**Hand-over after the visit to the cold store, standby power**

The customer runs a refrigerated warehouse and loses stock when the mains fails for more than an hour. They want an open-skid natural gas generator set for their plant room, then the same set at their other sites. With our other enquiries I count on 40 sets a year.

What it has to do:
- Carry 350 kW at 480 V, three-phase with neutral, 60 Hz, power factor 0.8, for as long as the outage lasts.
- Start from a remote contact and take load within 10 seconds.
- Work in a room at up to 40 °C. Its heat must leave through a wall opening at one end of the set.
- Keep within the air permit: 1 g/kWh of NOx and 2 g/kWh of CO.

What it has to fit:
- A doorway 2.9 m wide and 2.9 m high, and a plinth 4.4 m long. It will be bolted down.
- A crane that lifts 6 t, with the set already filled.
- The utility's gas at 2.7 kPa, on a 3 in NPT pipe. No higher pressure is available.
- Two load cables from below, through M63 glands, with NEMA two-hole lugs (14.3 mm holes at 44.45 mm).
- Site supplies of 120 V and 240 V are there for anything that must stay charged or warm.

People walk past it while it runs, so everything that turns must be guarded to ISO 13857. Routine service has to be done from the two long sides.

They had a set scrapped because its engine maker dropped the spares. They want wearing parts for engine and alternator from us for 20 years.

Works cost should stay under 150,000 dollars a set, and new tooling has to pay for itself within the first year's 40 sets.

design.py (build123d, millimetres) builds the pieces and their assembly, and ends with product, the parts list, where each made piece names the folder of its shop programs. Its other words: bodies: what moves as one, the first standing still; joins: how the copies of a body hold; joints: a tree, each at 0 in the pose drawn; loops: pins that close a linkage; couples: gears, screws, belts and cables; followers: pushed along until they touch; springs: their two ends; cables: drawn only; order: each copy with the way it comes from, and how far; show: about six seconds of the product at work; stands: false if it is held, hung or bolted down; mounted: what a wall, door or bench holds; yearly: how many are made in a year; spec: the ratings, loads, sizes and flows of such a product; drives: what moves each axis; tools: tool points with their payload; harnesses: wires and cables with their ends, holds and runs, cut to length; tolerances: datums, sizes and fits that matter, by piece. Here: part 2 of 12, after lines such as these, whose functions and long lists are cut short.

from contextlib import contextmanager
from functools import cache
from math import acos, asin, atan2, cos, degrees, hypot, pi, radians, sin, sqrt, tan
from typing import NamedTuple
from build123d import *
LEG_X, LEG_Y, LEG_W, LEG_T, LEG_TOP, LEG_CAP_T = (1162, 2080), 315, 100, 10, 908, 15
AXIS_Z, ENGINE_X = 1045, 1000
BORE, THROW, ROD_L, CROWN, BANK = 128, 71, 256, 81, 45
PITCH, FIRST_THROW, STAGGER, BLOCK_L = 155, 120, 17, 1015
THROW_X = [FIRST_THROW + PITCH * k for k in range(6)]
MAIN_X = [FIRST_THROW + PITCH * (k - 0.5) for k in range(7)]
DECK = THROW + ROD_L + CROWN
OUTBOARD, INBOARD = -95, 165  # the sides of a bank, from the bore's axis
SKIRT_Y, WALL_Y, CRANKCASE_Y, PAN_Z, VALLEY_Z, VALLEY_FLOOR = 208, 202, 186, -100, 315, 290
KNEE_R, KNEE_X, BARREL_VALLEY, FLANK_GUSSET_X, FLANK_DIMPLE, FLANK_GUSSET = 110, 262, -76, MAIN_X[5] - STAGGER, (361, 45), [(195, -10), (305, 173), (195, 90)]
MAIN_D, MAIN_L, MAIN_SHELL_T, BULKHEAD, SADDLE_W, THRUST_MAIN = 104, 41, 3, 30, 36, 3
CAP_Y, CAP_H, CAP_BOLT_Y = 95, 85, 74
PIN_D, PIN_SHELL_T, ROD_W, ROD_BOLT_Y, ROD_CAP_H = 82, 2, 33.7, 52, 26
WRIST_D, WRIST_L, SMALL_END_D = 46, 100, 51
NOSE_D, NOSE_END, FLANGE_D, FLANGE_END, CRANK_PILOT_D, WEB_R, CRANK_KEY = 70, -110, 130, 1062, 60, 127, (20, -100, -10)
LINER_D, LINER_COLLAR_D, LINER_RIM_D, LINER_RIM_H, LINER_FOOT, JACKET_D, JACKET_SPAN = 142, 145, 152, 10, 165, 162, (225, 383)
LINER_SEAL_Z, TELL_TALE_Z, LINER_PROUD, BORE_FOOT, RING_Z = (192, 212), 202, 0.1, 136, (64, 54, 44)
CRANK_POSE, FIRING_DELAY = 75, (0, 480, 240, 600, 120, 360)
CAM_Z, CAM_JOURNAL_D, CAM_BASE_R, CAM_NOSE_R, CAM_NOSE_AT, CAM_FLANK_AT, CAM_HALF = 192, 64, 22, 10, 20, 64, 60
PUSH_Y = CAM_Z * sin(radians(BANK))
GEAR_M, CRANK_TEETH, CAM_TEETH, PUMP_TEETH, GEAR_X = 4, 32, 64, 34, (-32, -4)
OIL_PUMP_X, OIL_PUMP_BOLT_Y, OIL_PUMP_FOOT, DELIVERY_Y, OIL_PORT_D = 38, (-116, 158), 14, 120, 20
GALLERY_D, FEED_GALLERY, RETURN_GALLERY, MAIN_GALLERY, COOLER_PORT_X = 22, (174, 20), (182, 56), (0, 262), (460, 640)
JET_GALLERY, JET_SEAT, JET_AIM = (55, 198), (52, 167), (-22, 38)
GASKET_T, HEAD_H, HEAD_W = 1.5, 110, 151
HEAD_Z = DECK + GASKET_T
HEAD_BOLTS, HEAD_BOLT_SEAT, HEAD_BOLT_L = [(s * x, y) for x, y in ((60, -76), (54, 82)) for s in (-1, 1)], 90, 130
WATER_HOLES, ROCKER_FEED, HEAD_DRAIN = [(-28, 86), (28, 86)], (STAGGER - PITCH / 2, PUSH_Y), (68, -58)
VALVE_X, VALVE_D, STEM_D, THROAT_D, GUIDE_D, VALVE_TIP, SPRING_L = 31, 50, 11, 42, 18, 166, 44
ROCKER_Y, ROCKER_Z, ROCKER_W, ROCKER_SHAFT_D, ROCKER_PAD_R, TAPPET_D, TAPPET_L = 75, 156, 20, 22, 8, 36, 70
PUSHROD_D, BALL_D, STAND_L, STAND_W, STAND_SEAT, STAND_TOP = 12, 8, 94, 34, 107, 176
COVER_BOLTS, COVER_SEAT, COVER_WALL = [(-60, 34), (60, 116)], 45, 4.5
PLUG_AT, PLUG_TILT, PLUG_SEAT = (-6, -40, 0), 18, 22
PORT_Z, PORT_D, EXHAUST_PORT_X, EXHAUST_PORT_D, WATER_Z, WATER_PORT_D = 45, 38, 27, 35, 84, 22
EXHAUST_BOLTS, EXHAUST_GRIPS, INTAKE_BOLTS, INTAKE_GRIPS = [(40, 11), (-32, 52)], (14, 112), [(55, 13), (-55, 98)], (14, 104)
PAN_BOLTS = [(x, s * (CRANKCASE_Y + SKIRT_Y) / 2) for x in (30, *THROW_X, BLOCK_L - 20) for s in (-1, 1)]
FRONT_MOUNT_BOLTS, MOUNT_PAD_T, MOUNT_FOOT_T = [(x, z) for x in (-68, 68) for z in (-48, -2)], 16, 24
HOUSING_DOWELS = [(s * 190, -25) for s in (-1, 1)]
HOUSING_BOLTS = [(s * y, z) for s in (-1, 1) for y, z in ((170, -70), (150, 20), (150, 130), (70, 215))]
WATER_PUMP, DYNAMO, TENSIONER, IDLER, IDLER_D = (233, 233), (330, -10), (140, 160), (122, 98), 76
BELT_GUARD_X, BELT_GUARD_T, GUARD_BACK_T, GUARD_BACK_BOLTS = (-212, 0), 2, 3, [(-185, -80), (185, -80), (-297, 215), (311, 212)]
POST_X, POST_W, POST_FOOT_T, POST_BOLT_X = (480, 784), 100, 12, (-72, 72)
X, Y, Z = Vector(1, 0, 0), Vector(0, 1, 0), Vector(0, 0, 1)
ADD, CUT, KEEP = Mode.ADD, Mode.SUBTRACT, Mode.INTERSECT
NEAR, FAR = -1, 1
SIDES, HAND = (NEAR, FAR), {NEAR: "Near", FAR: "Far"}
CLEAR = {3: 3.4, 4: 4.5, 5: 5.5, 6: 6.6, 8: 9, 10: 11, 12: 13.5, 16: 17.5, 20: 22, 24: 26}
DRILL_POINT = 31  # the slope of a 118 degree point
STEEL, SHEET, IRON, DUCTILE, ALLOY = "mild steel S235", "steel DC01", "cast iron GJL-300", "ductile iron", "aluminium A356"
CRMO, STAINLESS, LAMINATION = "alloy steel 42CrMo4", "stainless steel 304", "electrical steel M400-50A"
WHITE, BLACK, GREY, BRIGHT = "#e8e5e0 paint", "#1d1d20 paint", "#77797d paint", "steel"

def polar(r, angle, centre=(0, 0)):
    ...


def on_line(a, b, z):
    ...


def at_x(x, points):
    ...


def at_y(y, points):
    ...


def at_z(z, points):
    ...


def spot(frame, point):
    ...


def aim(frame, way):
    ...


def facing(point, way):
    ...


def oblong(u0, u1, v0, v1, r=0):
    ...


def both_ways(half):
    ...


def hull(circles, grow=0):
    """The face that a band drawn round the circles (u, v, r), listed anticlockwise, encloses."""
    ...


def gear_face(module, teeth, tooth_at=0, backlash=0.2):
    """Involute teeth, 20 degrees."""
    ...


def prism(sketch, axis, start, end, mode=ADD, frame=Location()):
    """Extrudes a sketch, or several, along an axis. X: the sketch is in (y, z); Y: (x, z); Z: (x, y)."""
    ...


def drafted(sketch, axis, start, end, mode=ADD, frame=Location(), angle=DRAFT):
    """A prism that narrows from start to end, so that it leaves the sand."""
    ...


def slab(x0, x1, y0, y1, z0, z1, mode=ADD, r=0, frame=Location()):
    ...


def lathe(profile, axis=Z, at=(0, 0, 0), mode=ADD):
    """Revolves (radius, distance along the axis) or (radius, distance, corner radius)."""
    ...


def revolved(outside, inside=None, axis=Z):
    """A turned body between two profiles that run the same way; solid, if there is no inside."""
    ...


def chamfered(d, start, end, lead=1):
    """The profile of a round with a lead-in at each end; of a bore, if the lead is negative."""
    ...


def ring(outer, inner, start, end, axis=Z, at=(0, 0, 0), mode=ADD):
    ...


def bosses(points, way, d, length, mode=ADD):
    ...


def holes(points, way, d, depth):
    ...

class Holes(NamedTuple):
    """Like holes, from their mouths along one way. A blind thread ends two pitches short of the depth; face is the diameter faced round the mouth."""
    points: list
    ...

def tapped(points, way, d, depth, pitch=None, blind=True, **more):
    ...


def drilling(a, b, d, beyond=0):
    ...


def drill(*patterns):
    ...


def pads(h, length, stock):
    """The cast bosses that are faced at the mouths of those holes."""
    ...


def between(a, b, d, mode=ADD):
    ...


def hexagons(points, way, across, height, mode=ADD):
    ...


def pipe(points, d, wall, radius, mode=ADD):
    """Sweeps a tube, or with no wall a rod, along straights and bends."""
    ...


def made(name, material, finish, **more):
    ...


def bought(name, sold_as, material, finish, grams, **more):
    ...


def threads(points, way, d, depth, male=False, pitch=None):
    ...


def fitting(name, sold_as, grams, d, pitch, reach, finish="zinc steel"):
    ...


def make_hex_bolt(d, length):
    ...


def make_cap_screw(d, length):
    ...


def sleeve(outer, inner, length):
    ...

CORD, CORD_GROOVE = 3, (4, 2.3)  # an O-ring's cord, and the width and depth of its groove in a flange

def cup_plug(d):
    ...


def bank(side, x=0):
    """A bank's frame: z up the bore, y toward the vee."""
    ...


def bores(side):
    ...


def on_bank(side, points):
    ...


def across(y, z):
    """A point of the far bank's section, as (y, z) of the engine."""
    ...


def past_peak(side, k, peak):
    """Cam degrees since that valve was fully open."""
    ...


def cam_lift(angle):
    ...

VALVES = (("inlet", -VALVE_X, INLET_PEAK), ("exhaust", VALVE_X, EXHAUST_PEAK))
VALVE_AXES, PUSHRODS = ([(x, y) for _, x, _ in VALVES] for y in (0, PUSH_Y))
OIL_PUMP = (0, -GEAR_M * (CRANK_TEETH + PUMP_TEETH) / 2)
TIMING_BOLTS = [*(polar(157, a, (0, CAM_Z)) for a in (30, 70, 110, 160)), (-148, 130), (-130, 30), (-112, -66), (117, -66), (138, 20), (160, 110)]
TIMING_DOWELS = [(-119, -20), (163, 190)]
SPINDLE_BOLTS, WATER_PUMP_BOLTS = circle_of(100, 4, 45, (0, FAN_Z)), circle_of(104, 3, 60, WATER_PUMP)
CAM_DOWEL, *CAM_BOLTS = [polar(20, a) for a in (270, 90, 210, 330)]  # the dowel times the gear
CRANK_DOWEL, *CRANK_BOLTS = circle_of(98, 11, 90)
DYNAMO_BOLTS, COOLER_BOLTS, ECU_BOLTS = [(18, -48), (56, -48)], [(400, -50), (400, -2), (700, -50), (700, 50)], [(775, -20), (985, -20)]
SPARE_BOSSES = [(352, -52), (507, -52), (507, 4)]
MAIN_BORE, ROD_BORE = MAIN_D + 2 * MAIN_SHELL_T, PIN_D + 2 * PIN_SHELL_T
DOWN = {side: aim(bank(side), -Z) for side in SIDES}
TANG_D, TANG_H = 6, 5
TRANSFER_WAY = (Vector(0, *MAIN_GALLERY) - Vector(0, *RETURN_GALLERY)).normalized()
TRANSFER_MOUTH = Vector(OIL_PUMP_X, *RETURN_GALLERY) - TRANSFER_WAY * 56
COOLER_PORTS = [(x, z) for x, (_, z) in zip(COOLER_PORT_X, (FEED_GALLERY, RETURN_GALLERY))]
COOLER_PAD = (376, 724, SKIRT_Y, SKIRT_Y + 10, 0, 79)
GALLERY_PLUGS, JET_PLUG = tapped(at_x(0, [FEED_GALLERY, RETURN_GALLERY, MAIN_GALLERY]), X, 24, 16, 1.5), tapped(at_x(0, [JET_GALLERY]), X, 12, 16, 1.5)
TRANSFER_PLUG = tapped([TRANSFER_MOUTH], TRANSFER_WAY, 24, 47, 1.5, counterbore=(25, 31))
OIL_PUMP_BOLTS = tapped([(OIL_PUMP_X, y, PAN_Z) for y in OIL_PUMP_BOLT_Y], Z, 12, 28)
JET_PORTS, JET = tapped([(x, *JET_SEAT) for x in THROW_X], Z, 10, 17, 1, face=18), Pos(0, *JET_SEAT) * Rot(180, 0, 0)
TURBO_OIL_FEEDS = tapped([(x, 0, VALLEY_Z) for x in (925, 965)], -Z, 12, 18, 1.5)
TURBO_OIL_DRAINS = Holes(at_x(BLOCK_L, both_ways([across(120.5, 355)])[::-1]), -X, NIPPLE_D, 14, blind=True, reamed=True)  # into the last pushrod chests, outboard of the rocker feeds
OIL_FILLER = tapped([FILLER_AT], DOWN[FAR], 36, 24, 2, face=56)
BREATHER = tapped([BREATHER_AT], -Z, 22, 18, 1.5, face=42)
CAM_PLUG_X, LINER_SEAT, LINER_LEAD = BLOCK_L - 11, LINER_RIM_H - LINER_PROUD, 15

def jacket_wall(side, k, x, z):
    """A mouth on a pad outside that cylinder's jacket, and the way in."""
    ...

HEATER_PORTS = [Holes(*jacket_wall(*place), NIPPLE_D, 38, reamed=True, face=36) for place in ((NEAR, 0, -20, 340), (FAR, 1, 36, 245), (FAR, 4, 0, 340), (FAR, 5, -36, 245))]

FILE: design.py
COOLER_FEED, *LOG_FEEDS = (tapped(*jacket_wall(side, k, 0, z), 33, 22, 2, False, face=54) for side, k, z in ((FAR, 3, 270), (NEAR, 1, 350), (FAR, 1, 350)))
OIL_WAYS = [
    drilling((OIL_PUMP_X, DELIVERY_Y, PAN_Z), (OIL_PUMP_X, *on_line((DELIVERY_Y, PAN_Z), FEED_GALLERY, FEED_GALLERY[1] - 6)), OIL_PORT_D, 6)._replace(blind=True),
    drilling(TRANSFER_MOUTH + TRANSFER_WAY * TRANSFER_PLUG.depth, (OIL_PUMP_X, *MAIN_GALLERY), OIL_PORT_D)._replace(blind=True),
    *(Holes([(0, *at)], X, GALLERY_D, end + 18, blind=True) for at, end in zip((FEED_GALLERY, RETURN_GALLERY, MAIN_GALLERY), (*COOLER_PORT_X, MAIN_X[-1]))),
    Holes(JET_PLUG.points, X, 10, THROW_X[-1] + 12, blind=True),
    Holes([(x, 0, 50) for x in MAIN_X], Z, 8, MAIN_GALLERY[1] - 55),
    Holes([(CAM_PLUG_X - 8, 0, 65)], Z, 8, CAM_Z - 90),  # drains the room behind the camshaft
    *(Holes(on_bank(s, [(*ROCKER_FEED, DECK)]), DOWN[s], 6, DECK - PUSH_Y - 28) for s in SIDES),
    *(Holes(on_bank(s, [(*HEAD_DRAIN, DECK)]), DOWN[s], 8, DECK - 155) for s in SIDES),
]
BLOCK_HOLES = [
    *(h for s in SIDES for h in (
        tapped(on_bank(s, at_z(DECK, HEAD_BOLTS)), DOWN[s], 16, 46),
        Holes(on_bank(s, at_z(DECK, WATER_HOLES)), DOWN[s], 14, 28),
        Holes(on_bank(s, at_z(234, PUSHRODS)), DOWN[s], TAPPET_D, 80, reamed=True),
        Holes(on_bank(s, [(0, OUTBOARD - 7, TELL_TALE_Z)]), aim(bank(s), Y), 4, 33),  # weeps if a liner seal leaks
        Holes(on_bank(s, [(0, 122, 234)]), DOWN[s], 14, 68))),  # drains the pushrod chest
    tapped([(x, s * CAP_BOLT_Y, 0) for x in MAIN_X for s in SIDES], Z, 16, 42),
    tapped(at_z(PAN_Z, PAN_BOLTS), Z, 8, 18),
    tapped(at_x(0, TIMING_BOLTS + GUARD_BACK_BOLTS), X, 8, 19),
    tapped(at_x(0, WATER_PUMP_BOLTS), X, 10, 19),
    tapped(at_x(BLOCK_L, HOUSING_BOLTS), -X, 12, 27),
    Holes(at_x(0, TIMING_DOWELS), X, 12, 14, blind=True, reamed=True),
    Holes(at_x(BLOCK_L, HOUSING_DOWELS), -X, 12, 14, blind=True, reamed=True),
    tapped([(x + dx, 0, VALLEY_Z) for x in POST_X for dx in POST_BOLT_X], -Z, 16, 30),  # they also take the lifting eyes
    tapped(at_y(SKIRT_Y, DYNAMO_BOLTS + COOLER_BOLTS + ECU_BOLTS), -Y, 10, 19),
    *(Holes(at_y(SKIRT_Y, [port]), -Y, OIL_PORT_D, SKIRT_Y - y, blind=True) for port, (y, _) in zip(COOLER_PORTS, (FEED_GALLERY, RETURN_GALLERY))),
    *(tapped([(LEG_X[0] - ENGINE_X + x, s * SKIRT_Y, z) for x, z in FRONT_MOUNT_BOLTS], -s * Y, 12, 26) for s in SIDES),
    tapped(at_y(-SKIRT_Y, SPARE_BOSSES), Y, 16, 22),
    GALLERY_PLUGS, JET_PLUG, TRANSFER_PLUG, OIL_PUMP_BOLTS, JET_PORTS, TURBO_OIL_FEEDS, TURBO_OIL_DRAINS, OIL_FILLER, BREATHER, *HEATER_PORTS, COOLER_FEED, *LOG_FEEDS,
    Holes(JET_PORTS.points, Z, 4, JET_GALLERY[1] - JET_SEAT[1], blind=True),
    Holes(TURBO_OIL_FEEDS.points, -Z, 8, VALLEY_Z - MAIN_GALLERY[1] - 4),
    Holes(TURBO_OIL_DRAINS.points, -X, 16, 105),
    Holes(OIL_FILLER.points, OIL_FILLER.way, 32, 96),
    Holes(BREATHER.points, -Z, 18, 95),
]


def tang_at(bore, x=0, side=1):
    return x, side * (bore / 2 - 1.5), 0


@cache
def barrel_valley():
    """A bank's outer wall dips between two cylinders, from the knee to under the head bolts' threads."""
    with BuildPart() as p:
        prism([(OUTBOARD - 12, 222), (BARREL_VALLEY, 252, 30), (BARREL_VALLEY, 325, 20), (OUTBOARD - 12, 360)], X, -62, 62)
        holes([(s * PITCH / 2, 0, 0) for s in SIDES], Z, 2 - 2 * OUTBOARD, DECK)
    return p.part


@cache
def block_casting(stock=0):
    with BuildPart() as p:
        knee = (-OUTBOARD * sqrt(2), INBOARD * sqrt(2))
        prism(both_ways([(SKIRT_Y, PAN_Z - stock), (SKIRT_Y, PAN_Z + 18, 20), (WALL_Y, PAN_Z + 38, 20), (WALL_Y, WALL_Y - knee[0], 20), across(OUTBOARD, DECK + stock), across(INBOARD, DECK + stock),
                         (VALLEY_FLOOR - knee[1], VALLEY_FLOOR, 12)]), X, -stock, BLOCK_L + stock)
        # the near flank rolls out into its bank, and a gusset stiffens it by the starter
        prism([(5 - WALL_Y, 0), (-WALL_Y, 0), (-WALL_Y, WALL_Y - knee[0], KNEE_R), (-WALL_Y - 50, WALL_Y + 50 - knee[0]), (5 - WALL_Y, 100)], X, KNEE_X, BLOCK_L + stock)
        add([bank(side, x + side * STAGGER) * barrel_valley() for side in SIDES for x in MAIN_X[1:-1]], mode=CUT)
        prism([(-y, z) for y, z in FLANK_GUSSET], X, FLANK_GUSSET_X - 7, FLANK_GUSSET_X + 7)
        lathe([(0, -10), (20, -10), (20, 0), (14, 4), (0, 4)], Y, (FLANK_DIMPLE[0], -WALL_Y, FLANK_DIMPLE[1]), CUT)
        prism([(-stock, 280), (66, 280), (66, 364, 10), (-stock, 364)], Y, -136, 136)  # backs the timing cover, and holds the coolant crossover
        for x0, x1 in ((POST_X[0] - 98, POST_X[0] + 98), (POST_X[1] - 98, 990)):
            slab(x0, x1, -58, 58, VALLEY_FLOOR - 5, VALLEY_Z + stock, r=12)
        # crankcase: six bays between the bulkheads, through which they breathe
        for x in THROW_X:
            prism(both_ways([(CRANKCASE_Y, PAN_Z - stock), (CRANKCASE_Y, 15, 20), (165, 50, 20), (165, 68, 8), (68, 165, 10), (40, 165, 8), (40, CAM_Z + 36, 30)]), X, x - (PITCH - BULKHEAD) / 2, x + (PITCH - BULKHEAD) / 2, CUT)
        prism([oblong(s * 112, s * 162, PAN_Z + 16, 0, 22) for s in SIDES], X, THROW_X[0], THROW_X[-1], CUT)
        for k, x in enumerate(MAIN_X):
            half = SADDLE_W / 2 + stock * (k == THRUST_MAIN)
            ring(136, 0, x - half, x + half, X)
        prism(hull([(*FEED_GALLERY, 18), (*RETURN_GALLERY, 19)]), X, 30, MAIN_X[4])
        # pads on the flanks, with bosses behind their threads
        mount = oblong(74, 250, -66, 60, 10)
        prism([mount, *(Face(Wire.make_circle(17, Plane(origin=q))) for q in SPARE_BOSSES)], Y, -SKIRT_Y - stock, -195)
        prism([oblong(2, 250, -66, 60, 10), oblong(380, 720, -66, 78, 10), oblong(756, 1004, -40, 0, 10)], Y, 195, SKIRT_Y + stock)
        for h in BLOCK_HOLES:
            if h.pitch and abs(h.way.Y) == 1:
                bosses([Vector(q) + h.way * 10 for q in h.points], h.way, 2.2 * h.d, h.depth + 2)
        for h, length in ((OIL_FILLER, 80), (BREATHER, 20), *((port, 24) for port in (*HEATER_PORTS, COOLER_FEED, *LOG_FEEDS))):
            pads(h, length, stock)
        slab(-stock, BLOCK_L + stock, stock - CAP_Y, CAP_Y - stock, PAN_Z - stock, -stock, CUT)
        holes([(-stock, 0, 0), (MAIN_X[-1] + SADDLE_W / 2, 0, 0)], X, FLANGE_D + 10, MAIN_X[0] - SADDLE_W / 2 + stock)
        for z, d in ((0, MAIN_BORE), (CAM_Z, CAM_JOURNAL_D)):
            holes([(-stock, 0, z)], X, d - 2 * stock, BLOCK_L + 2 * stock)
        for side in SIDES:
            holes(on_bank(side, [(0, 0, DECK + stock)]), DOWN[side], LINER_D - 2 * stock, DECK + stock - BORE_FOOT)
            holes(on_bank(side, [(0, 0, JACKET_SPAN[1])]), DOWN[side], JACKET_D, JACKET_SPAN[1] - JACKET_SPAN[0])
            for floor in on_bank(side, [(0, 0, JACKET_SPAN[0])]):  # a cone of 15 degrees from 146 leads the liner's seals into their bore
                lathe([(0, 0), (LINER_D / 2 + 2, 0), (LINER_D / 2 + 2 - 25 * tan(radians(LINER_LEAD)), 25), (0, 25)], DOWN[side], floor, CUT)
            row = [-side * frame.position.X for frame in bores(side)]
            prism([oblong(x - 37, x + 37, 40, 98, 12) for x in row], Z, JACKET_SPAN[1] - 45, JACKET_SPAN[1], CUT, bank(side))  # under the holes to the head
            prism([oblong(x - 51, x + 51, 112, 156, 19) for x in row], Z, 232, DECK + stock, CUT, bank(side))  # pushrod chests
        # the pump feeds the far bank's jacket, and by the crossover the near one's
        holes([(-stock, *WATER_PUMP)], X, 56, 75 + stock)
        prism(both_ways([(108, 288, 20), (*across(-28, 280), 12), (*across(-28, 352), 12), (146, 352, 30)]), X, 26, 45, CUT)
        # it steps forward round the boss that carries the near bank's first rocker feed
        prism([(-52, 290, 8), (-112, 350, 12), (-143, 350, 12), (-176, 317, 12), (-149, 290, 12)], X, 14, 27, CUT)
        bosses(on_bank(NEAR, [(*ROCKER_FEED, 370)])[:1], DOWN[NEAR], 18, 120)
    return p.part


@made("Engine block", IRON, WHITE)
def make_engine_block():
    with BuildPart() as p:
        add(block_casting())
        for side in SIDES:
            holes(on_bank(side, [(0, 0, DECK)]), DOWN[side], LINER_RIM_D + 0.2, LINER_SEAT)
            holes(on_bank(side, [(0, 0, DECK)]), DOWN[side], LINER_COLLAR_D, DECK - JACKET_SPAN[1] + 1)  # the seals, 143.2 across, pass the deck untouched
        holes([tang_at(MAIN_BORE, x) for x in MAIN_X], Z, TANG_D, TANG_H)
        holes(JET_PORTS.points, -Z, JET_PORTS.face, 6)
        slab(*COOLER_PAD, CUT)
        drill(*OIL_WAYS, *BLOCK_HOLES)
    return p.part


@bought("Cam bore plug", "cup core plug DIN 443, 64", "steel", "zinc steel", 58)
def make_cam_bore_plug():
    return cup_plug(CAM_JOURNAL_D)


@fitting("Piston jet", "twin piston cooling nozzle, 2 x 1.8 mm, on a banjo screw M10 x 1 with a check valve of 1.5 bar", 70, 10, 1, 12)
def make_piston_jet():  # one tube for each piston of a throw
    with BuildPart() as p:
        revolved([(5, -12), (5, 0), (8, 0), (8, 8)])
        hexagons([(0, 0, 8)], Z, 13, 5)
        for side in SIDES:
            frame = JET.inverse() * bank(side, side * STAGGER)
            way = [spot(frame, (JET_AIM[0], y, z)) for y, z in ((72, 128), (JET_AIM[1], 131), (JET_AIM[1], 146))]
            pipe([(0, 0, 5), (way[0].X, 0, 5), *way], 5, 0, 7)
            holes([way[-1]], aim(frame, -Z), 1.8, 6)
    return p.part


MAIN_CAP_HOLES, CAP_REGISTER = Holes([(0, s * CAP_BOLT_Y, 0) for s in SIDES], -Z, CLEAR[16], CAP_H), 24


def main_cap_casting(stock=0):
    with BuildPart() as p:
        half = SADDLE_W / 2 + stock
        drafted(both_ways([(CAP_Y + 4, 4), (CAP_Y + 4, 6 - CAP_REGISTER, 3), (CAP_Y - 3, -CAP_REGISTER, 5), (CAP_Y - 3, -CAP_H - 4, 3), (56, -CAP_H - 4, 3), (48, 3 - CAP_H, 8)]), X, -SADDLE_W / 2 - 3, SADDLE_W / 2 + 3)
        if not stock:
            slab(-half, half, -CAP_Y, CAP_Y, -CAP_H, 0, KEEP)
        lathe([(0, -half), (MAIN_BORE / 2 - 1.5 * stock, -half), (MAIN_BORE / 2 - stock, half), (0, half)], X, mode=CUT)
    return p.part


@made("Main cap", DUCTILE, "cast iron")
def make_main_cap():
    with BuildPart() as p:
        add(main_cap_casting())
        drill(MAIN_CAP_HOLES)
        holes([tang_at(MAIN_BORE, side=-1)], -Z, TANG_D, TANG_H)
    return p.part


MAIN_BOLTS = [(0, s * CAP_BOLT_Y, -CAP_H) for s in SIDES]


@bought("Main bolt pair", "pair of main bearing bolts M16 x 120, 12.9", "alloy steel", "blackened steel", 440, threads=threads(MAIN_CAP_HOLES.points, Z, 16, 120 - CAP_H, True))
def make_main_bolt_pair():
    with BuildPart() as p:
        add([facing(q, -Z) * make_hex_bolt(16, 120) for q in MAIN_BOLTS])
    return p.part


def half_shell(d, t, width, flange=0, groove=0):
    with BuildPart() as p:
        ring(d + 2 * t, d, -width / 2, width / 2, X)
        for s in SIDES if flange else ():
            lathe([(r, s * (width / 2 + x)) for r, x in ((d / 2, 0), (d / 2 + 13, 0), (d / 2 + 13, flange), (d / 2 + flange, flange))], X)
        slab(-width, width, -d, d, -d, 0, CUT)
        bosses([tang_at(d + 2 * t)], Z, TANG_D - 0.1, TANG_H - 0.05)
        holes([(-width, 0, 0)], X, d + 0.08, 2 * width)
        if groove:
            holes([(-groove / 2, 0, 0)], X, d + t, groove)
            holes([(0, 0, 0)], Z, groove + 2, d)
    return p.part


@bought("Main shell", "grooved tri-metal main bearing half shell 104 x 110 x 32", "steel-backed bronze", "bronze", 125)
def make_main_shell():
    return half_shell(MAIN_D, MAIN_SHELL_T, SADDLE_W - 4, groove=6)


@bought("Thrust shell", "flanged and grooved tri-metal main bearing half shell 104 x 110 x 40.8", "steel-backed bronze", "bronze", 230)
def make_thrust_shell():
    return half_shell(MAIN_D, MAIN_SHELL_T, SADDLE_W, 2.4, 6)


@bought("Rod shell", "tri-metal big-end bearing half shell 82 x 86 x 26", "steel-backed bronze", "bronze", 55)
def make_rod_shell():
    return half_shell(PIN_D, PIN_SHELL_T, 26)


def keyway(d, width, start, end, depth):
    """Cuts a hub's keyway, at the top of a bore along x."""
    slab(start, end, -width / 2, width / 2, 0, d / 2 + depth, CUT)


def key_shape(width, start, end):
    return oblong(start, end, -width / 2, width / 2, width / 2)


def journal(d, x, length, top, stock=0):
    """A journal's profile from web to web, with an undercut fillet at each end."""
    half = [(top, length / 2), (d / 2 - 0.8, length / 2, 3), (d / 2 - 0.8, length / 2 - 3.2), (d / 2 + stock, length / 2 - 4 - stock)]
    return [(r, x + s * u, *corner) for s in SIDES for r, u, *corner in half[::-s]]


def crank_ends(stock=0):
    """The nose and the flywheel end, each from its tip to the first web."""
    nose, pilot, flange = NOSE_D / 2 - 0.01 + stock, CRANK_PILOT_D / 2 - 0.015 + stock, FLANGE_D / 2 + stock
    return ([(nose - 2, NOSE_END), (nose, NOSE_END + 2), (nose, GEAR_X[1]), (MAIN_D / 2 + stock, GEAR_X[1]), *journal(MAIN_D, MAIN_X[0], MAIN_L, WEB_R, stock)[4:]],
            [(pilot - 1, FLANGE_END + 12), (pilot, FLANGE_END + 11), (pilot, FLANGE_END), (flange - 1.5, FLANGE_END), (flange, FLANGE_END - 4), (flange, MAIN_X[-1] + MAIN_L / 2),
             *journal(MAIN_D, MAIN_X[-1], MAIN_L, WEB_R, stock)[-2::-1]])


THROWS = [Pos(x, 0, 0) * Rot(CRANK_POSE - delay, 0, 0) for x, delay in zip(THROW_X, FIRING_DELAY)]
WEB_FLANK = [(26, 135), (66, 95, 30), (66, 10, 40), (135, -80), (135, 135)]  # cut from each side of a throw, it leaves the counterweight
CRANK_OIL_WAYS = [drilling(spot(throw, (s * STAGGER, 0, THROW + PIN_D / 2)), spot(throw, (s * (PITCH / 2 - 3), 0, -MAIN_D / 2)), 7, 3)._replace(counterbore=(9, 84)) for throw in THROWS for s in SIDES]
CRANK_HOLES = [tapped([(NOSE_END, 0, 0)], X, 24, 53), tapped(at_x(FLANGE_END, CRANK_BOLTS), -X, 16, 37, 1.5), Holes([(FLANGE_END, *CRANK_DOWEL)], -X, 12, 14, blind=True, reamed=True)]
CRANK_KEY_SEAT, CRANK_KEYWAY = NOSE_D / 2 - 7.5, 4.9


@made("Crankshaft", CRMO, BRIGHT)
def make_crankshaft():
    with BuildPart() as p:
        front, rear = crank_ends()
        revolved([*front, *(q for x in MAIN_X[1:-1] for q in journal(MAIN_D, x, MAIN_L, WEB_R)), *rear[::-1]], axis=X)
        for throw in THROWS:
            lathe(journal(PIN_D, 0, 4 * STAGGER, WEB_R + THROW + 5), X, spot(throw, (0, 0, THROW)), CUT)
            prism([[(s * y, *rest) for y, *rest in WEB_FLANK] for s in SIDES], X, (MAIN_L - PITCH) / 2 - 1, (PITCH - MAIN_L) / 2 + 1, CUT, throw)
        prism(key_shape(*CRANK_KEY), Z, CRANK_KEY_SEAT, NOSE_D, CUT)
        drill(*CRANK_HOLES, *CRANK_OIL_WAYS)
    return p.part


@bought("Crank key", "parallel key DIN 6885 A 20 x 12 x 90", "steel C45", BRIGHT, 160)
def make_crank_key():
    with BuildPart() as p:
        prism(key_shape(CRANK_KEY[0] - 0.04, *CRANK_KEY[1:]), Z, 0, 12)
    return p.part


ROD_OUTLINE = both_ways([(61, 0), (61, 38, 8), (24, 68, 40), (18, ROD_L - 40, 24), (35, ROD_L - 14, 30), (35, ROD_L + 35, 35)])
ROD_FLUTE, ROD_WEB = [(0, 88, 15), (0, ROD_L - 56, 11)], 10
ROD_BOLTS, ROD_BOLT_L, ROD_FIT_D, ROD_FIT_L = [(0, s * ROD_BOLT_Y, 0) for s in SIDES], 45, 12.5, 5  # the bolts' ground shanks cross the joint in reamed holes, and locate the cap
ROD_HOLES = [tapped(ROD_BOLTS, Z, 12, 27), Holes(ROD_BOLTS, Z, ROD_FIT_D, ROD_FIT_L, blind=True, reamed=True)]
ROD_OIL_HOLE = Holes([(0, 0, ROD_L + 35)], -Z, 6, 13, counterbore=(12, 4))  # catches the oil that falls from the crown
ROD_CAP_OUTLINE = both_ways([(61, 0), (61, -ROD_CAP_H), (42, -ROD_CAP_H), (42, -41, 10), (20, -57, 40)])
ROD_CAP_HOLES = [Holes(ROD_BOLTS, -Z, ROD_FIT_D, ROD_CAP_H, reamed=True)]


@made("Connecting rod", CRMO, BRIGHT)
def make_connecting_rod():
    with BuildPart() as p:
        prism(ROD_OUTLINE, X, -ROD_W / 2, ROD_W / 2)
        for s in SIDES:
            prism(hull(ROD_FLUTE), X, s * ROD_WEB / 2, s * ROD_W, CUT)
        fillet([e for e in p.edges() if abs(abs(e.center().X) - ROD_WEB / 2) < 0.01], 3)
        holes([(-ROD_W, 0, 0)], X, ROD_BORE, 2 * ROD_W)
        holes([(-ROD_W, 0, ROD_L)], X, SMALL_END_D, 2 * ROD_W)
        drill(*ROD_HOLES, ROD_OIL_HOLE)
        holes([tang_at(ROD_BORE)], Z, TANG_D, TANG_H)
    return p.part


@made("Rod cap", CRMO, BRIGHT)
def make_rod_cap():
    with BuildPart() as p:
        prism(ROD_CAP_OUTLINE, X, -ROD_W / 2, ROD_W / 2)
        holes([(-ROD_W, 0, 0)], X, ROD_BORE, 2 * ROD_W)
        drill(*ROD_CAP_HOLES)
        holes([tang_at(ROD_BORE, side=-1)], -Z, TANG_D, TANG_H)
    return p.part


@bought("Rod bolt pair", "pair of connecting-rod bolts M12 x 45, 12.9, with ground shanks 12.5 g6", "alloy steel", "blackened steel", 120,
        threads=threads([(x, y, ROD_FIT_L) for x, y, _ in ROD_BOLTS], Z, 12, ROD_BOLT_L - ROD_CAP_H - ROD_FIT_L, True))
def make_rod_bolt_pair():
    with BuildPart() as p:
        seats = [(x, y, -ROD_CAP_H) for x, y, _ in ROD_BOLTS]
        bosses(seats, -Z, 18, 2)
        hexagons(seats, -Z, 14, 8)
        bosses(seats, Z, 12, ROD_BOLT_L)
        bosses(seats, Z, ROD_FIT_D - 0.01, ROD_CAP_H + ROD_FIT_L - 1)
    return p.part


@bought("Small-end bush", "wrapped bronze bush 46 x 51 x 33 with oil hole and groove", "phosphor bronze", "bronze", 105)
def make_small_end_bush():
    with BuildPart() as p:
        ring(SMALL_END_D + 0.04, WRIST_D + 0.04, -16.5, 16.5, X)
        ring(WRIST_D, 0, -2, 2, X, (0, 0, 1), CUT)
        holes([(0, 0, 0)], Z, ROD_OIL_HOLE.d, SMALL_END_D)
    return p.part


RING_WALL, RING_BACK = 5, 0.8  # a ring's radial wall, and the room behind it
# Cold, on the diameter: the lands have 0.9 of play, the skirt 0.36 at its top and 0.24 at its foot
SKIRT_R, SKIRT_TOP_R, LAND_R, SKIRT_END, RING_GROOVE = BORE / 2 - 0.12, BORE / 2 - 0.18, BORE / 2 - 0.45, -45, (BORE - 2 * (RING_WALL + RING_BACK), 3.06)
PISTON_OUTSIDE = [(LAND_R - 0.5, CROWN), (LAND_R, CROWN - 0.5), (LAND_R, 40), (SKIRT_TOP_R, 38), (SKIRT_R, SKIRT_END + 1), (SKIRT_R - 1, SKIRT_END)]
PISTON_BOWL = [(46, CROWN), (46, CROWN - 26, 10), (0, CROWN - 26)]  # it gives a compression of 10.5 to 1
PISTON_RECESS = [(57, SKIRT_END), (55, -32, 3), (0, -32)]
PISTON_ROOM, UNDER_CROWN = oblong(-ROD_W / 2 - 1, ROD_W / 2 + 1, -51, 51, 15), 41
CIRCLIP_GROOVE = (48.5, 1.85)
PISTON_DRAINS = [Holes([(s * BORE / 2, y, 36) for y in (-14, 14)], -s * X, 4, 48) for s in SIDES]  # from under the oil ring
PISTON_POCKETS = Holes([(s * JET_AIM[0], s * JET_AIM[1], SKIRT_END) for s in SIDES], Z, 18, UNDER_CROWN - SKIRT_END)  # let the oil jet reach the crown
VALVE_POCKETS = Holes(at_z(CROWN, VALVE_AXES), -Z, VALVE_D + 4, 2)  # the valves pass the crown with 2.6 at overlap


@made("Piston", "aluminium 2618", "aluminium")
def make_piston():
    with BuildPart() as p:
        lathe([*PISTON_BOWL[::-1], *PISTON_OUTSIDE, *PISTON_RECESS])
        prism(PISTON_ROOM, Z, SKIRT_END, UNDER_CROWN, CUT)
        fillet(p.edges().filter_by_position(Axis.Z, UNDER_CROWN - 0.01, UNDER_CROWN + 0.01), 4)
        holes([(-BORE / 2, 0, 0)], X, WRIST_D, BORE)
        for z in RING_Z:
            ring(BORE + 2, RING_GROOVE[0], z, z + RING_GROOVE[1], mode=CUT)
        for s in SIDES:
            ring(CIRCLIP_GROOVE[0], 0, s * WRIST_L / 2, s * (WRIST_L / 2 + CIRCLIP_GROOVE[1]), X, mode=CUT)
        drill(*PISTON_DRAINS, PISTON_POCKETS, VALVE_POCKETS)
    return p.part


@bought("Piston ring set", "set of three piston rings 128 x 3, split spring clips", "spring steel", "blackened steel", 120, flexible=True)
def make_piston_ring_set():
    with BuildPart() as p:
        for k, z in enumerate(RING_Z):
            ring(BORE - 0.04, BORE - 2 * RING_WALL, z, z + 3)
            slab(0, BORE, -0.25, 0.25, z, z + 3, CUT, frame=Rot(0, 0, 45 + 120 * k))
    return p.part


WRIST_BORE, WRIST_PIN_D = 24, WRIST_D - 0.03


@made("Piston pin", "case-hardening steel 16MnCr5", BRIGHT)
def make_piston_pin():
    with BuildPart() as p:
        revolved(chamfered(WRIST_PIN_D, 0, WRIST_L), [(WRIST_BORE / 2, 0), (WRIST_BORE / 2, WRIST_L)])
    return p.part


@bought("Pin circlip", "pair of piston pin circlips DIN 472 46 x 1.75", "spring steel", "blackened steel", 12, flexible=True)
def make_pin_circlip():
    with BuildPart() as p:
        ring(CIRCLIP_GROOVE[0], 40, WRIST_L / 2 + 0.05, WRIST_L / 2 + 1.8)
        slab(0, 30, -5, 5, 0, WRIST_L, CUT)
        mirror(about=Plane.XY)
    return p.part


LINER_R, COLLAR_R, LINER_END = LINER_D / 2 - 0.03, LINER_COLLAR_D / 2 - 0.03, LINER_FOOT - DECK
LINER_OUTSIDE = [(LINER_R - 1.5, LINER_END), (LINER_R, LINER_END + 4), (LINER_R, -31), (COLLAR_R, -26), (COLLAR_R, -LINER_RIM_H), (LINER_RIM_D / 2, -LINER_RIM_H), (LINER_RIM_D / 2, 0)]
LINER_INSIDE = [(BORE / 2 + 1.5, LINER_END), (BORE / 2, LINER_END + 4), (BORE / 2, 0)]
# for the two seals, the tell-tale between them, and the relief under the rim
LINER_GROOVES = [*((LINER_D - deep, z - DECK - 2, z - DECK + 2) for z, deep in (*((z, 4.8) for z in LINER_SEAL_Z), (TELL_TALE_Z, 2))), (LINER_COLLAR_D - 1, -LINER_RIM_H - 3, -LINER_RIM_H)]


@made("Cylinder liner", IRON, "cast iron")
def make_cylinder_liner():
    with BuildPart() as p:
        revolved(LINER_OUTSIDE, LINER_INSIDE)
        for groove in LINER_GROOVES:
            ring(LINER_COLLAR_D + 2, *groove, mode=CUT)
    return p.part


@bought("Liner seal", "pair of liner O-rings 137 x 3", "rubber FKM", "black rubber", 12)
def make_liner_seal():
    with BuildPart() as p:
        with Locations(*[(0, 0, z - DECK) for z in LINER_SEAL_Z]):
            Torus(70, CORD / 2)
    return p.part


# ---------------------------------------------------------------- engine: heads and valve gear
def lobe():
    """A three-arc cam with its nose on +v."""
    opens = polar(CAM_BASE_R, 90 - CAM_HALF)
    centre = polar(-CAM_FLANK_AT, 90 - CAM_HALF)
    to_nose = degrees(atan2(CAM_NOSE_AT - centre[1], -centre[0]))
    flank = [opens, *(polar(CAM_FLANK_AT + CAM_BASE_R, a, centre) for a in ((90 - CAM_HALF + to_nose) / 2, to_nose))]
    back = [(-u, v) for u, v in reversed(flank)]
    arcs = [flank, [flank[-1], (0, CAM_NOSE_AT + CAM_NOSE_R), back[0]], back, [back[-1], (0, -CAM_BASE_R), opens]]
    return Face(Wire([Edge.make_three_point_arc(*arc) for arc in arcs]))


CAM_FACE, CAM_WEB_X, CAM_PILOT_D, CAM_CORE_D, LOBE_W, CAM_JOURNAL_L = -0.2, -18, 18, 40, 14, 22
LOBE_X = VALVE_X - 1  # off the tappet's axis, so that the tappet turns
LOBES = [Pos(spot(frame, (x * LOBE_X / VALVE_X, 0, 0)).X, 0, 0) * Rot(-side * BANK - past_peak(side, k, peak), 0, 0) for side in SIDES for k, frame in enumerate(bores(side)) for _, x, peak in VALVES]
CAM_HOLES = [tapped(at_x(CAM_FACE, CAM_BOLTS), X, 10, 24), Holes([(CAM_FACE, *CAM_DOWEL)], X, 8, 12, blind=True, reamed=True)]

def camshaft_profile(stock=0):
    """The gear's pilot and seven journals, each with a groove that passes the oil on."""
    r, core, pilot = CAM_JOURNAL_D / 2 - 0.04 + stock, CAM_CORE_D / 2, CAM_PILOT_D / 2 - 0.015 + stock
    half = [(core, CAM_JOURNAL_L / 2, 2), (r, CAM_JOURNAL_L / 2), (r, 3), (CAM_JOURNAL_D / 2 - 5, 3, 1)]
    journals = [(q, x + s * u, *corner) for x in MAIN_X for s in SIDES for q, u, *corner in half[::-s]]
    return [(pilot, CAM_WEB_X), (pilot, CAM_FACE), (r, CAM_FACE), *journals[2:-1]]


@made("Camshaft", "nitriding steel 31CrMoV9", BRIGHT)
def make_camshaft():
    with BuildPart() as p:
        revolved(camshaft_profile(), axis=X)
        extrude([frame * Plane.YZ.offset(-LOBE_W / 2).location * lobe() for frame in LOBES], LOBE_W, dir=X)
        drill(*CAM_HOLES)
    return p.part


def meshing(teeth, direction):
    """Where a wheel's tooth stands that meshes with the crank gear, in that direction from it."""
    return direction + 180 + 180 / teeth + (direction - 90) * CRANK_TEETH / teeth


CRANK_GEAR_BORE = chamfered(NOSE_D, *GEAR_X, -1)
CAM_GEAR_DISH, CAM_GEAR_HUB_D = [(105, GEAR_X[0]), (105, CAM_WEB_X, 4), (CAM_PILOT_D / 2, CAM_WEB_X)], 90
CAM_GEAR_HOLES = [Holes(at_x(CAM_FACE, CAM_BOLTS), -X, CLEAR[10], CAM_FACE - CAM_WEB_X), Holes([(CAM_FACE, *CAM_DOWEL)], -X, 8, CAM_FACE - CAM_WEB_X, reamed=True)]
CAM_MARK_R = 114
CAM_MARK = Holes([(GEAR_X[0], 0, CAM_MARK_R)], X, 10, 6, True)  # tells the cam sensor the stroke


@made("Crank gear", CRMO, BRIGHT)
def make_crank_gear():
    with BuildPart() as p:
        prism(gear_face(GEAR_M, CRANK_TEETH, 90), X, *GEAR_X)
        lathe([(0, GEAR_X[0]), *CRANK_GEAR_BORE, (0, GEAR_X[1])], X, mode=CUT)
        keyway(NOSE_D, CRANK_KEY[0], *GEAR_X, CRANK_KEYWAY)
    return p.part


@made("Cam gear", CRMO, BRIGHT)
def make_cam_gear():
    with BuildPart() as p:
        prism(gear_face(GEAR_M, CAM_TEETH, meshing(CAM_TEETH, 90)), X, *GEAR_X)
        ring(CAM_GEAR_HUB_D, 0, GEAR_X[1], CAM_FACE, X)
        lathe([(0, GEAR_X[0]), *CAM_GEAR_DISH, (CAM_PILOT_D / 2, 0), (0, 0)], X, mode=CUT)
        drill(*CAM_GEAR_HOLES, CAM_MARK)
    return p.part


OIL_PUMP_UNIT = "engine gear oil pump 100 cm3 a turn, 170 L/min, with relief valve 5 bar, suction pipe 42, strainer and drive gear, module 4, 34 teeth"
OIL_PUMP_SPAN, OIL_PUMP_IDLER, SUCTION = (-2, 60), (58, -148), [(50, 22, -168), (140, 22, -168), (312, 0, -320), (312, 0, -380)]


@bought("Oil pump", OIL_PUMP_UNIT, "cast iron", "cast iron", 6200)
def make_oil_pump():  # it hangs under the front main bearing
    with BuildPart() as p:
        prism(hull([(*OIL_PUMP, 44), (*OIL_PUMP_IDLER, 44)]), X, *OIL_PUMP_SPAN)
        slab(OIL_PUMP_X - 18, OIL_PUMP_X + 18, OIL_PUMP_BOLT_Y[0] - 16, OIL_PUMP_BOLT_Y[1] + 16, PAN_Z - OIL_PUMP_FOOT, PAN_Z, r=12)
        delivery = at_x(OIL_PUMP_X, [(36, -126), (DELIVERY_Y, -126), (DELIVERY_Y, PAN_Z)])
        pipe(delivery, OIL_PORT_D + 10, 0, 18)
        pipe(SUCTION, 42, 0, 60)
        ring(130, 0, -22, 2, at=SUCTION[-1])
        pipe(delivery, OIL_PORT_D, 0, 18, CUT)
        pipe(SUCTION, 39, 0, 60, CUT)
        holes(SUCTION[-1:], -Z, 126, 22)
        holes([(OIL_PUMP_SPAN[0], *OIL_PUMP)], X, 20, 54)
        holes(OIL_PUMP_BOLTS.points, -Z, CLEAR[12], OIL_PUMP_FOOT)
    return p.part


@bought("Oil pump gear", OIL_PUMP_UNIT, "steel", BRIGHT, 3200)
def make_oil_pump_gear():
    with BuildPart() as p:
        prism(gear_face(GEAR_M, PUMP_TEETH, meshing(PUMP_TEETH, -90)), X, *GEAR_X)
        revolved([(18, GEAR_X[1]), (18, OIL_PUMP_SPAN[0] - 0.1), (9.97, OIL_PUMP_SPAN[0] - 0.1), (9.97, 51)], axis=X)
    return p.part


PLUG = Pos(PLUG_AT) * Rot(PLUG_TILT, 0, 0)
GUIDE_Z, THROAT_H, INSERT_D, INSERT_H, PORT_BEND = 55, 16, 55, 9, 28
OIL_RISE = drilling((*ROCKER_FEED, 0), (-10, ROCKER_Y + 3, STAND_SEAT), 5, 3)
OIL_FALL = drilling((*HEAD_DRAIN, 0), (52, -40, HEAD_H), 8, 2)
PLUG_WELL = tapped([spot(PLUG, (0, 0, 125))], aim(PLUG, -Z), 14, 129, 1.25, False, counterbore=(24, 125 - PLUG_SEAT))
STAND_POCKET = oblong(-STAND_L / 2 - 7, STAND_L / 2 + 7, ROCKER_Y - STAND_W / 2 - 0.05, ROCKER_Y + STAND_W / 2 + 0.05, 6)
HEAD_HOLES = [
    Holes(at_z(HEAD_H, VALVE_AXES), -Z, GUIDE_D, 65, reamed=True),
    Holes(at_z(HEAD_H, PUSHRODS), -Z, 15, HEAD_H),
    Holes(at_z(HEAD_H, HEAD_BOLTS), -Z, CLEAR[16], HEAD_H, counterbore=(26, HEAD_H - HEAD_BOLT_SEAT)),
    tapped([(0, ROCKER_Y, STAND_SEAT)], -Z, 10, 27),
    tapped(at_z(HEAD_H, COVER_BOLTS), -Z, 8, 20),
    tapped(at_y(OUTBOARD, EXHAUST_BOLTS), Y, 10, 24),
    tapped(at_y(INBOARD, INTAKE_BOLTS), -Y, 10, 22),
    PLUG_WELL,
]


def ports(reach):
    """The middle line and the diameter of the inlet and of the exhaust port, each from that far outside the head."""
    return (([(-VALVE_X, 0, -reach), (-VALVE_X, 0, PORT_Z), (0, 105, PORT_Z), (0, INBOARD + reach, PORT_Z)], PORT_D),
            ([(VALVE_X, 0, -reach), (VALVE_X, 0, PORT_Z), (EXHAUST_PORT_X, -55, PORT_Z), (EXHAUST_PORT_X, OUTBOARD - reach, PORT_Z)], EXHAUST_PORT_D))


@cache
def head_jacket(reach):
    """The coolant's room round ports, guides and plug. It comes up from the block, and leaves to the water rail."""
    with BuildPart() as p:
        plan = [(-67, -57, 10), (44, -57, 8), (44, -36, 8), (67, -30, 8), (67, 58, 8), (39, 58, 8), (39, 118, 12), (-39, 118, 12), (-39, 58, 8), (-67, 58, 8)]
        for end in (12, 97):
            drafted(plan, Z, PORT_Z, end)
        fillet([e for e in p.edges() if not 13 < e.center().Z < 96], 3)
        bosses([(0, 100, WATER_Z)], Y, WATER_PORT_D, INBOARD + reach - 100)
        bosses(at_z(-reach, WATER_HOLES), Z, 14, reach + 18)
        for way, d in ports(0):
            pipe(way, d + 12, 0, PORT_BEND, CUT)
        for x, y in VALVE_AXES:
            lathe([(0, 0), (33, 0), (32, THROAT_H + 5), (15, THROAT_H + 9), (15, HEAD_H), (0, HEAD_H)], at=(x, y, 0), mode=CUT)
        between(PLUG_AT, PLUG_WELL.points[0], 36, CUT)
        holes(OIL_RISE.points, OIL_RISE.way, 17, OIL_RISE.depth)
        holes([(0, ROCKER_Y, HEAD_H)], -Z, 24, 55)
        holes(at_z(HEAD_H, COVER_BOLTS), -Z, 22, 29)
    return p.part


def head_block(stock=0):
    with BuildPart() as p:
        for end in (-stock, HEAD_H + stock):
            drafted(oblong(-HEAD_W / 2 - 0.5, HEAD_W / 2 + 0.5, OUTBOARD - 5, INBOARD + 5, 10), Z, PORT_Z, end, angle=1.1)
    return p.part


@made("Cylinder head", IRON, WHITE)
def make_cylinder_head():
    with BuildPart() as p:
        add(head_block())
        slab(-HEAD_W, HEAD_W, OUTBOARD, INBOARD, 0, HEAD_H, KEEP)
        add(head_jacket(1), mode=CUT)
        for way, d in ports(1):
            pipe(way, d, 0, PORT_BEND, CUT)
        drill(Holes(at_z(0, VALVE_AXES), Z, THROAT_D, THROAT_H, counterbore=(INSERT_D, INSERT_H)))
        prism(STAND_POCKET, Z, STAND_SEAT, HEAD_H, CUT)
        drill(*HEAD_HOLES, OIL_RISE, OIL_FALL)
    return p.part


@bought("Valve seat pair", "pair of valve seat inserts 55 x 42 x 9, 45 degrees, cobalt alloy for gas engines", "hardened steel", BRIGHT, 110)
def make_valve_seat_pair():
    with BuildPart() as p:
        r, mouth = INSERT_D / 2 + 0.04, VALVE_D / 2 + 0.5
        for at in at_z(0, VALVE_AXES):
            lathe([(mouth, 0), (r, 0), (r, INSERT_H - 1), (r - 1, INSERT_H), (THROAT_D / 2, INSERT_H), (THROAT_D / 2, 6), (mouth, 1.5)], at=at)
    return p.part


@bought("Head gasket", "cylinder head gasket, bore 128: steel carrier 1.5 with stainless fire ring, vulcanised FKM rings for coolant and oil, and a 1.2 mm oil orifice", "stainless steel", BRIGHT, 270)
def make_head_gasket():  # as the bolts squeeze it
    with BuildPart() as p:
        slab(-HEAD_W / 2, HEAD_W / 2, OUTBOARD, INBOARD, 0, GASKET_T, r=8)
        holes([(0, 0, 0)], Z, LINER_RIM_D + 0.2, LINER_PROUD)  # the liner's rim nips the fire ring
        holes(at_z(0, HEAD_BOLTS), Z, CLEAR[16], GASKET_T)
        for points, d, seal in (([(0, 0)], BORE + 2, LINER_D), (WATER_HOLES, 14, 20), (PUSHRODS, 20, 26), ([HEAD_DRAIN], 8, 12), ([ROCKER_FEED], 1.2, 14)):
            holes(at_z(0, points), Z, d, GASKET_T)
            for at in at_z(GASKET_T, points):
                ring(seal + 1, seal, -0.5, 0, at=at, mode=CUT)
    return p.part


@bought("Head bolt set", "set of four cylinder head bolts M16 x 130, 12.9", "alloy steel", "blackened steel", 940, threads=threads(at_z(0, HEAD_BOLTS), -Z, 16, HEAD_BOLT_L - HEAD_BOLT_SEAT, True))
def make_head_bolt_set():
    with BuildPart() as p:
        add([Pos(q) * make_cap_screw(16, HEAD_BOLT_L) for q in at_z(HEAD_BOLT_SEAT, HEAD_BOLTS)])
    return p.part


# Pressing closes a guide's bore by 0.025: fitted, the inlet stem has 0.045 of play and the exhaust stem 0.085 (0.05 at load)
INLET_STEM_R, EXHAUST_STEM_R, COLLET_GROOVE = (STEM_D - 0.07) / 2, (STEM_D - 0.11) / 2, (STEM_D - 2, VALVE_TIP - 16, VALVE_TIP - 12)


def valve_profile(stem_r):
    return [(stem_r - 0.5, VALVE_TIP), (stem_r, VALVE_TIP - 0.5), (stem_r, 11, 10), (THROAT_D / 2, 6), (VALVE_D / 2, 2), (VALVE_D / 2, 0)]


def poppet(stem_r):
    with BuildPart() as p:
        revolved(valve_profile(stem_r))
        ring(STEM_D + 2, *COLLET_GROOVE, mode=CUT)
    return p.part


@made("Valve", "stainless steel 420", BRIGHT)
def make_valve():
    return poppet(INLET_STEM_R)


@made("Exhaust valve", "nickel alloy 625", BRIGHT)
def make_exhaust_valve():
    return poppet(EXHAUST_STEM_R)


GUIDE_L = 70
GUIDE_OUTSIDE = chamfered(GUIDE_D + 0.05, 0, GUIDE_L)


@made("Valve guide", "bronze CuSn12", "bronze")
def make_valve_guide():
    with BuildPart() as p:
        revolved(GUIDE_OUTSIDE, [(STEM_D / 2, 0), (STEM_D / 2, GUIDE_L)])
    return p.part


@bought("Spring retainer", "valve spring retainer 40 with collet clip and oil umbrella, for an 11 mm stem", "steel", BRIGHT, 55)
def make_spring_retainer():
    with BuildPart() as p:
        lathe([(EXHAUST_STEM_R, -8), (10, -8), (10, -30), (11, -30), (11, -6), (14, 0), (20, 0), (20, 4), (EXHAUST_STEM_R, 4)])
    return p.part


# The centres of the adjuster's ball and of the pad over the valve, from the rocker shaft
BALL, PAD = (PUSH_Y - ROCKER_Y - 0.06, -cam_lift(0) / 2), (-ROCKER_Y, VALVE_TIP + ROCKER_PAD_R - ROCKER_Z)


def rocker_angle(lift):
    return degrees(asin((BALL[1] + lift) / hypot(*BALL)) - atan2(BALL[1], BALL[0]))


def valve_lift(lift):
    return PAD[1] - spot(Rot(rocker_angle(lift), 0, 0), (0, *PAD)).Z


SPRING_D, SPRING_WIRE, SPRING_COILS, SPRING_FREE = 39, 4.5, 4, 54  # 250 N on the seat, 500 N open
VALVE_SPRINGS = {}


def valve_spring(name, cam_angle):
    """One spring, at the length to which its cam presses it.."""
    @made(name, "spring steel", "blackened steel")
    def make():
        return sleeve(SPRING_D, SPRING_D - 2 * SPRING_WIRE, SPRING_L - valve_lift(cam_lift(cam_angle)))
    VALVE_SPRINGS[cam_angle] = make
    return make


make_valve_spring = valve_spring("Valve spring", CAM_HALF)
make_valve_spring_cracked = valve_spring("Valve spring cracked", 52.5)
make_valve_spring_half_open = valve_spring("Valve spring half open", 37.5)
make_valve_spring_lifted = valve_spring("Valve spring lifted", 22.5)
make_valve_spring_open = valve_spring("Valve spring open", 7.5)


def ball_seat(d, ball, centre):
    """The floor of a drilled socket in which a ball rests with its centre at that height: the rim, then the apex."""
    apex = centre - ball / 2 / cos(radians(DRILL_POINT))
    return [(d / 2, apex + d / 2 * tan(radians(DRILL_POINT))), (0, apex)]


TAPPET_BODY_D, TAPPET_BALL, TAPPET_BORE, TAPPET_FLOOR = TAPPET_D - 0.05, 16, 22, 20
TAPPET_SEAT = ball_seat(PUSHROD_D + 0.2, PUSHROD_D, TAPPET_BALL)
PUSHROD_FOOT = PUSH_Y + CAM_BASE_R + TAPPET_BALL  # the centre of its ball end
PUSHROD_L = HEAD_Z + ROCKER_Z + BALL[1] - PUSHROD_FOOT
PUSHROD_CUP, PUSHROD_TOP = ball_seat(BALL_D + 0.5, BALL_D, PUSHROD_L - 0.04), PUSHROD_L + 1.5
PUSHROD_END = [(0, -PUSHROD_D / 2), (PUSHROD_D / 2, -PUSHROD_D / 2, PUSHROD_D / 2), (PUSHROD_D / 2, 2)]


@made("Tappet", "bearing steel 100Cr6", BRIGHT)
def make_tappet():
    with BuildPart() as p:
        lathe([(0, 0), *chamfered(TAPPET_BODY_D, 0, TAPPET_L, 0.5), (TAPPET_BORE / 2, TAPPET_L), (TAPPET_BORE / 2, TAPPET_FLOOR), (TAPPET_SEAT[0][0], TAPPET_FLOOR), *TAPPET_SEAT])
    return p.part


@made("Pushrod", CRMO, BRIGHT)
def make_pushrod():
    with BuildPart() as p:
        lathe([*PUSHROD_END, (PUSHROD_D / 2, PUSHROD_TOP), (PUSHROD_CUP[0][0], PUSHROD_TOP), *PUSHROD_CUP])
    return p.part


ADJUSTER_BOSS = (BALL[1] + 8, BALL[1] + 22)
ROCKER_BORE = Holes([(ROCKER_W / 2, 0, 0)], -X, ROCKER_SHAFT_D, ROCKER_W, reamed=True)
ROCKER_HOLES = [tapped([(0, BALL[0], ADJUSTER_BOSS[1])], -Z, 10, 16, 1, False), Holes([(0, 0, 19)], -Z, 3, 9)]  # the small one lets oil run along the arms


def rocker_casting(stock=0):
    with BuildPart() as p:
        prism([(0, -15), (BALL[0], ADJUSTER_BOSS[0] + 1), (BALL[0], ADJUSTER_BOSS[1] - 2), (0, 16), (-30, 21, 40), (PAD[0], PAD[1] + 7), (PAD[0], PAD[1] - 5), (-46, 7, 30)], X, -6, 6)
        bosses([(-8, *PAD)], X, 2 * ROCKER_PAD_R, 16)
        ring(19, 0, ADJUSTER_BOSS[0], ADJUSTER_BOSS[1] + stock, at=(0, BALL[0], 0))
        ring(36, 0, -ROCKER_W / 2 - stock, ROCKER_W / 2 + stock, X)
    return p.part


@made("Rocker", CRMO, BRIGHT)
def make_rocker():
    with BuildPart() as p:
        add(rocker_casting())
        drill(ROCKER_BORE, *ROCKER_HOLES)
    return p.part


@bought("Lash adjuster", "valve adjusting screw M10 x 1 with 8 mm ball and lock nut", "hardened steel", "blackened steel", 24, threads=threads([(0, 0, 4)], Z, 10, 26, True, 1))
def make_lash_adjuster():
    with BuildPart() as p:
        r = BALL_D / 2
        lathe([(0, -r), (r, -r, r), (r, 0.5), (2.5, 3), (2.5, 4), (5, 6), (5, 30), (0, 30)])
        hexagons([(0, 0, ADJUSTER_BOSS[1] - BALL[1])], Z, 14, 5)
        slab(-0.8, 0.8, -6, 6, 28, 30, CUT)
    return p.part


STAND_SLOTS, STAND_SLOT_FLOOR = [(x - ROCKER_W / 2 - 0.1, x + ROCKER_W / 2 + 0.1) for x, _ in VALVE_AXES], ROCKER_Z - 22
STAND_PLAN = oblong(-STAND_L / 2, STAND_L / 2, -STAND_W / 2, STAND_W / 2, 2)
STAND_BORE = Holes([(STAND_L / 2, 0, ROCKER_Z)], -X, ROCKER_SHAFT_D, STAND_L, reamed=True)
STAND_HOLE = Holes([(0, 0, STAND_SEAT)], Z, 12, STAND_TOP - STAND_SEAT, counterbore=(28, 2))  # the oil rises round the screw


@made("Rocker stand", DUCTILE, "cast iron")
def make_rocker_stand():
    with BuildPart() as p:
        prism(STAND_PLAN, Z, STAND_SEAT, STAND_TOP)
        prism([oblong(a, b, -STAND_W, STAND_W) for a, b in STAND_SLOTS], Z, STAND_SLOT_FLOOR, STAND_TOP, CUT)
        drill(STAND_BORE, STAND_HOLE)
    return p.part


SHAFT_GROOVE, SHAFT_GROOVE_FLOOR = key_shape(4, -VALVE_X - 4, VALVE_X + 4), ROCKER_SHAFT_D / 2 - 2  # leads the oil to both rockers
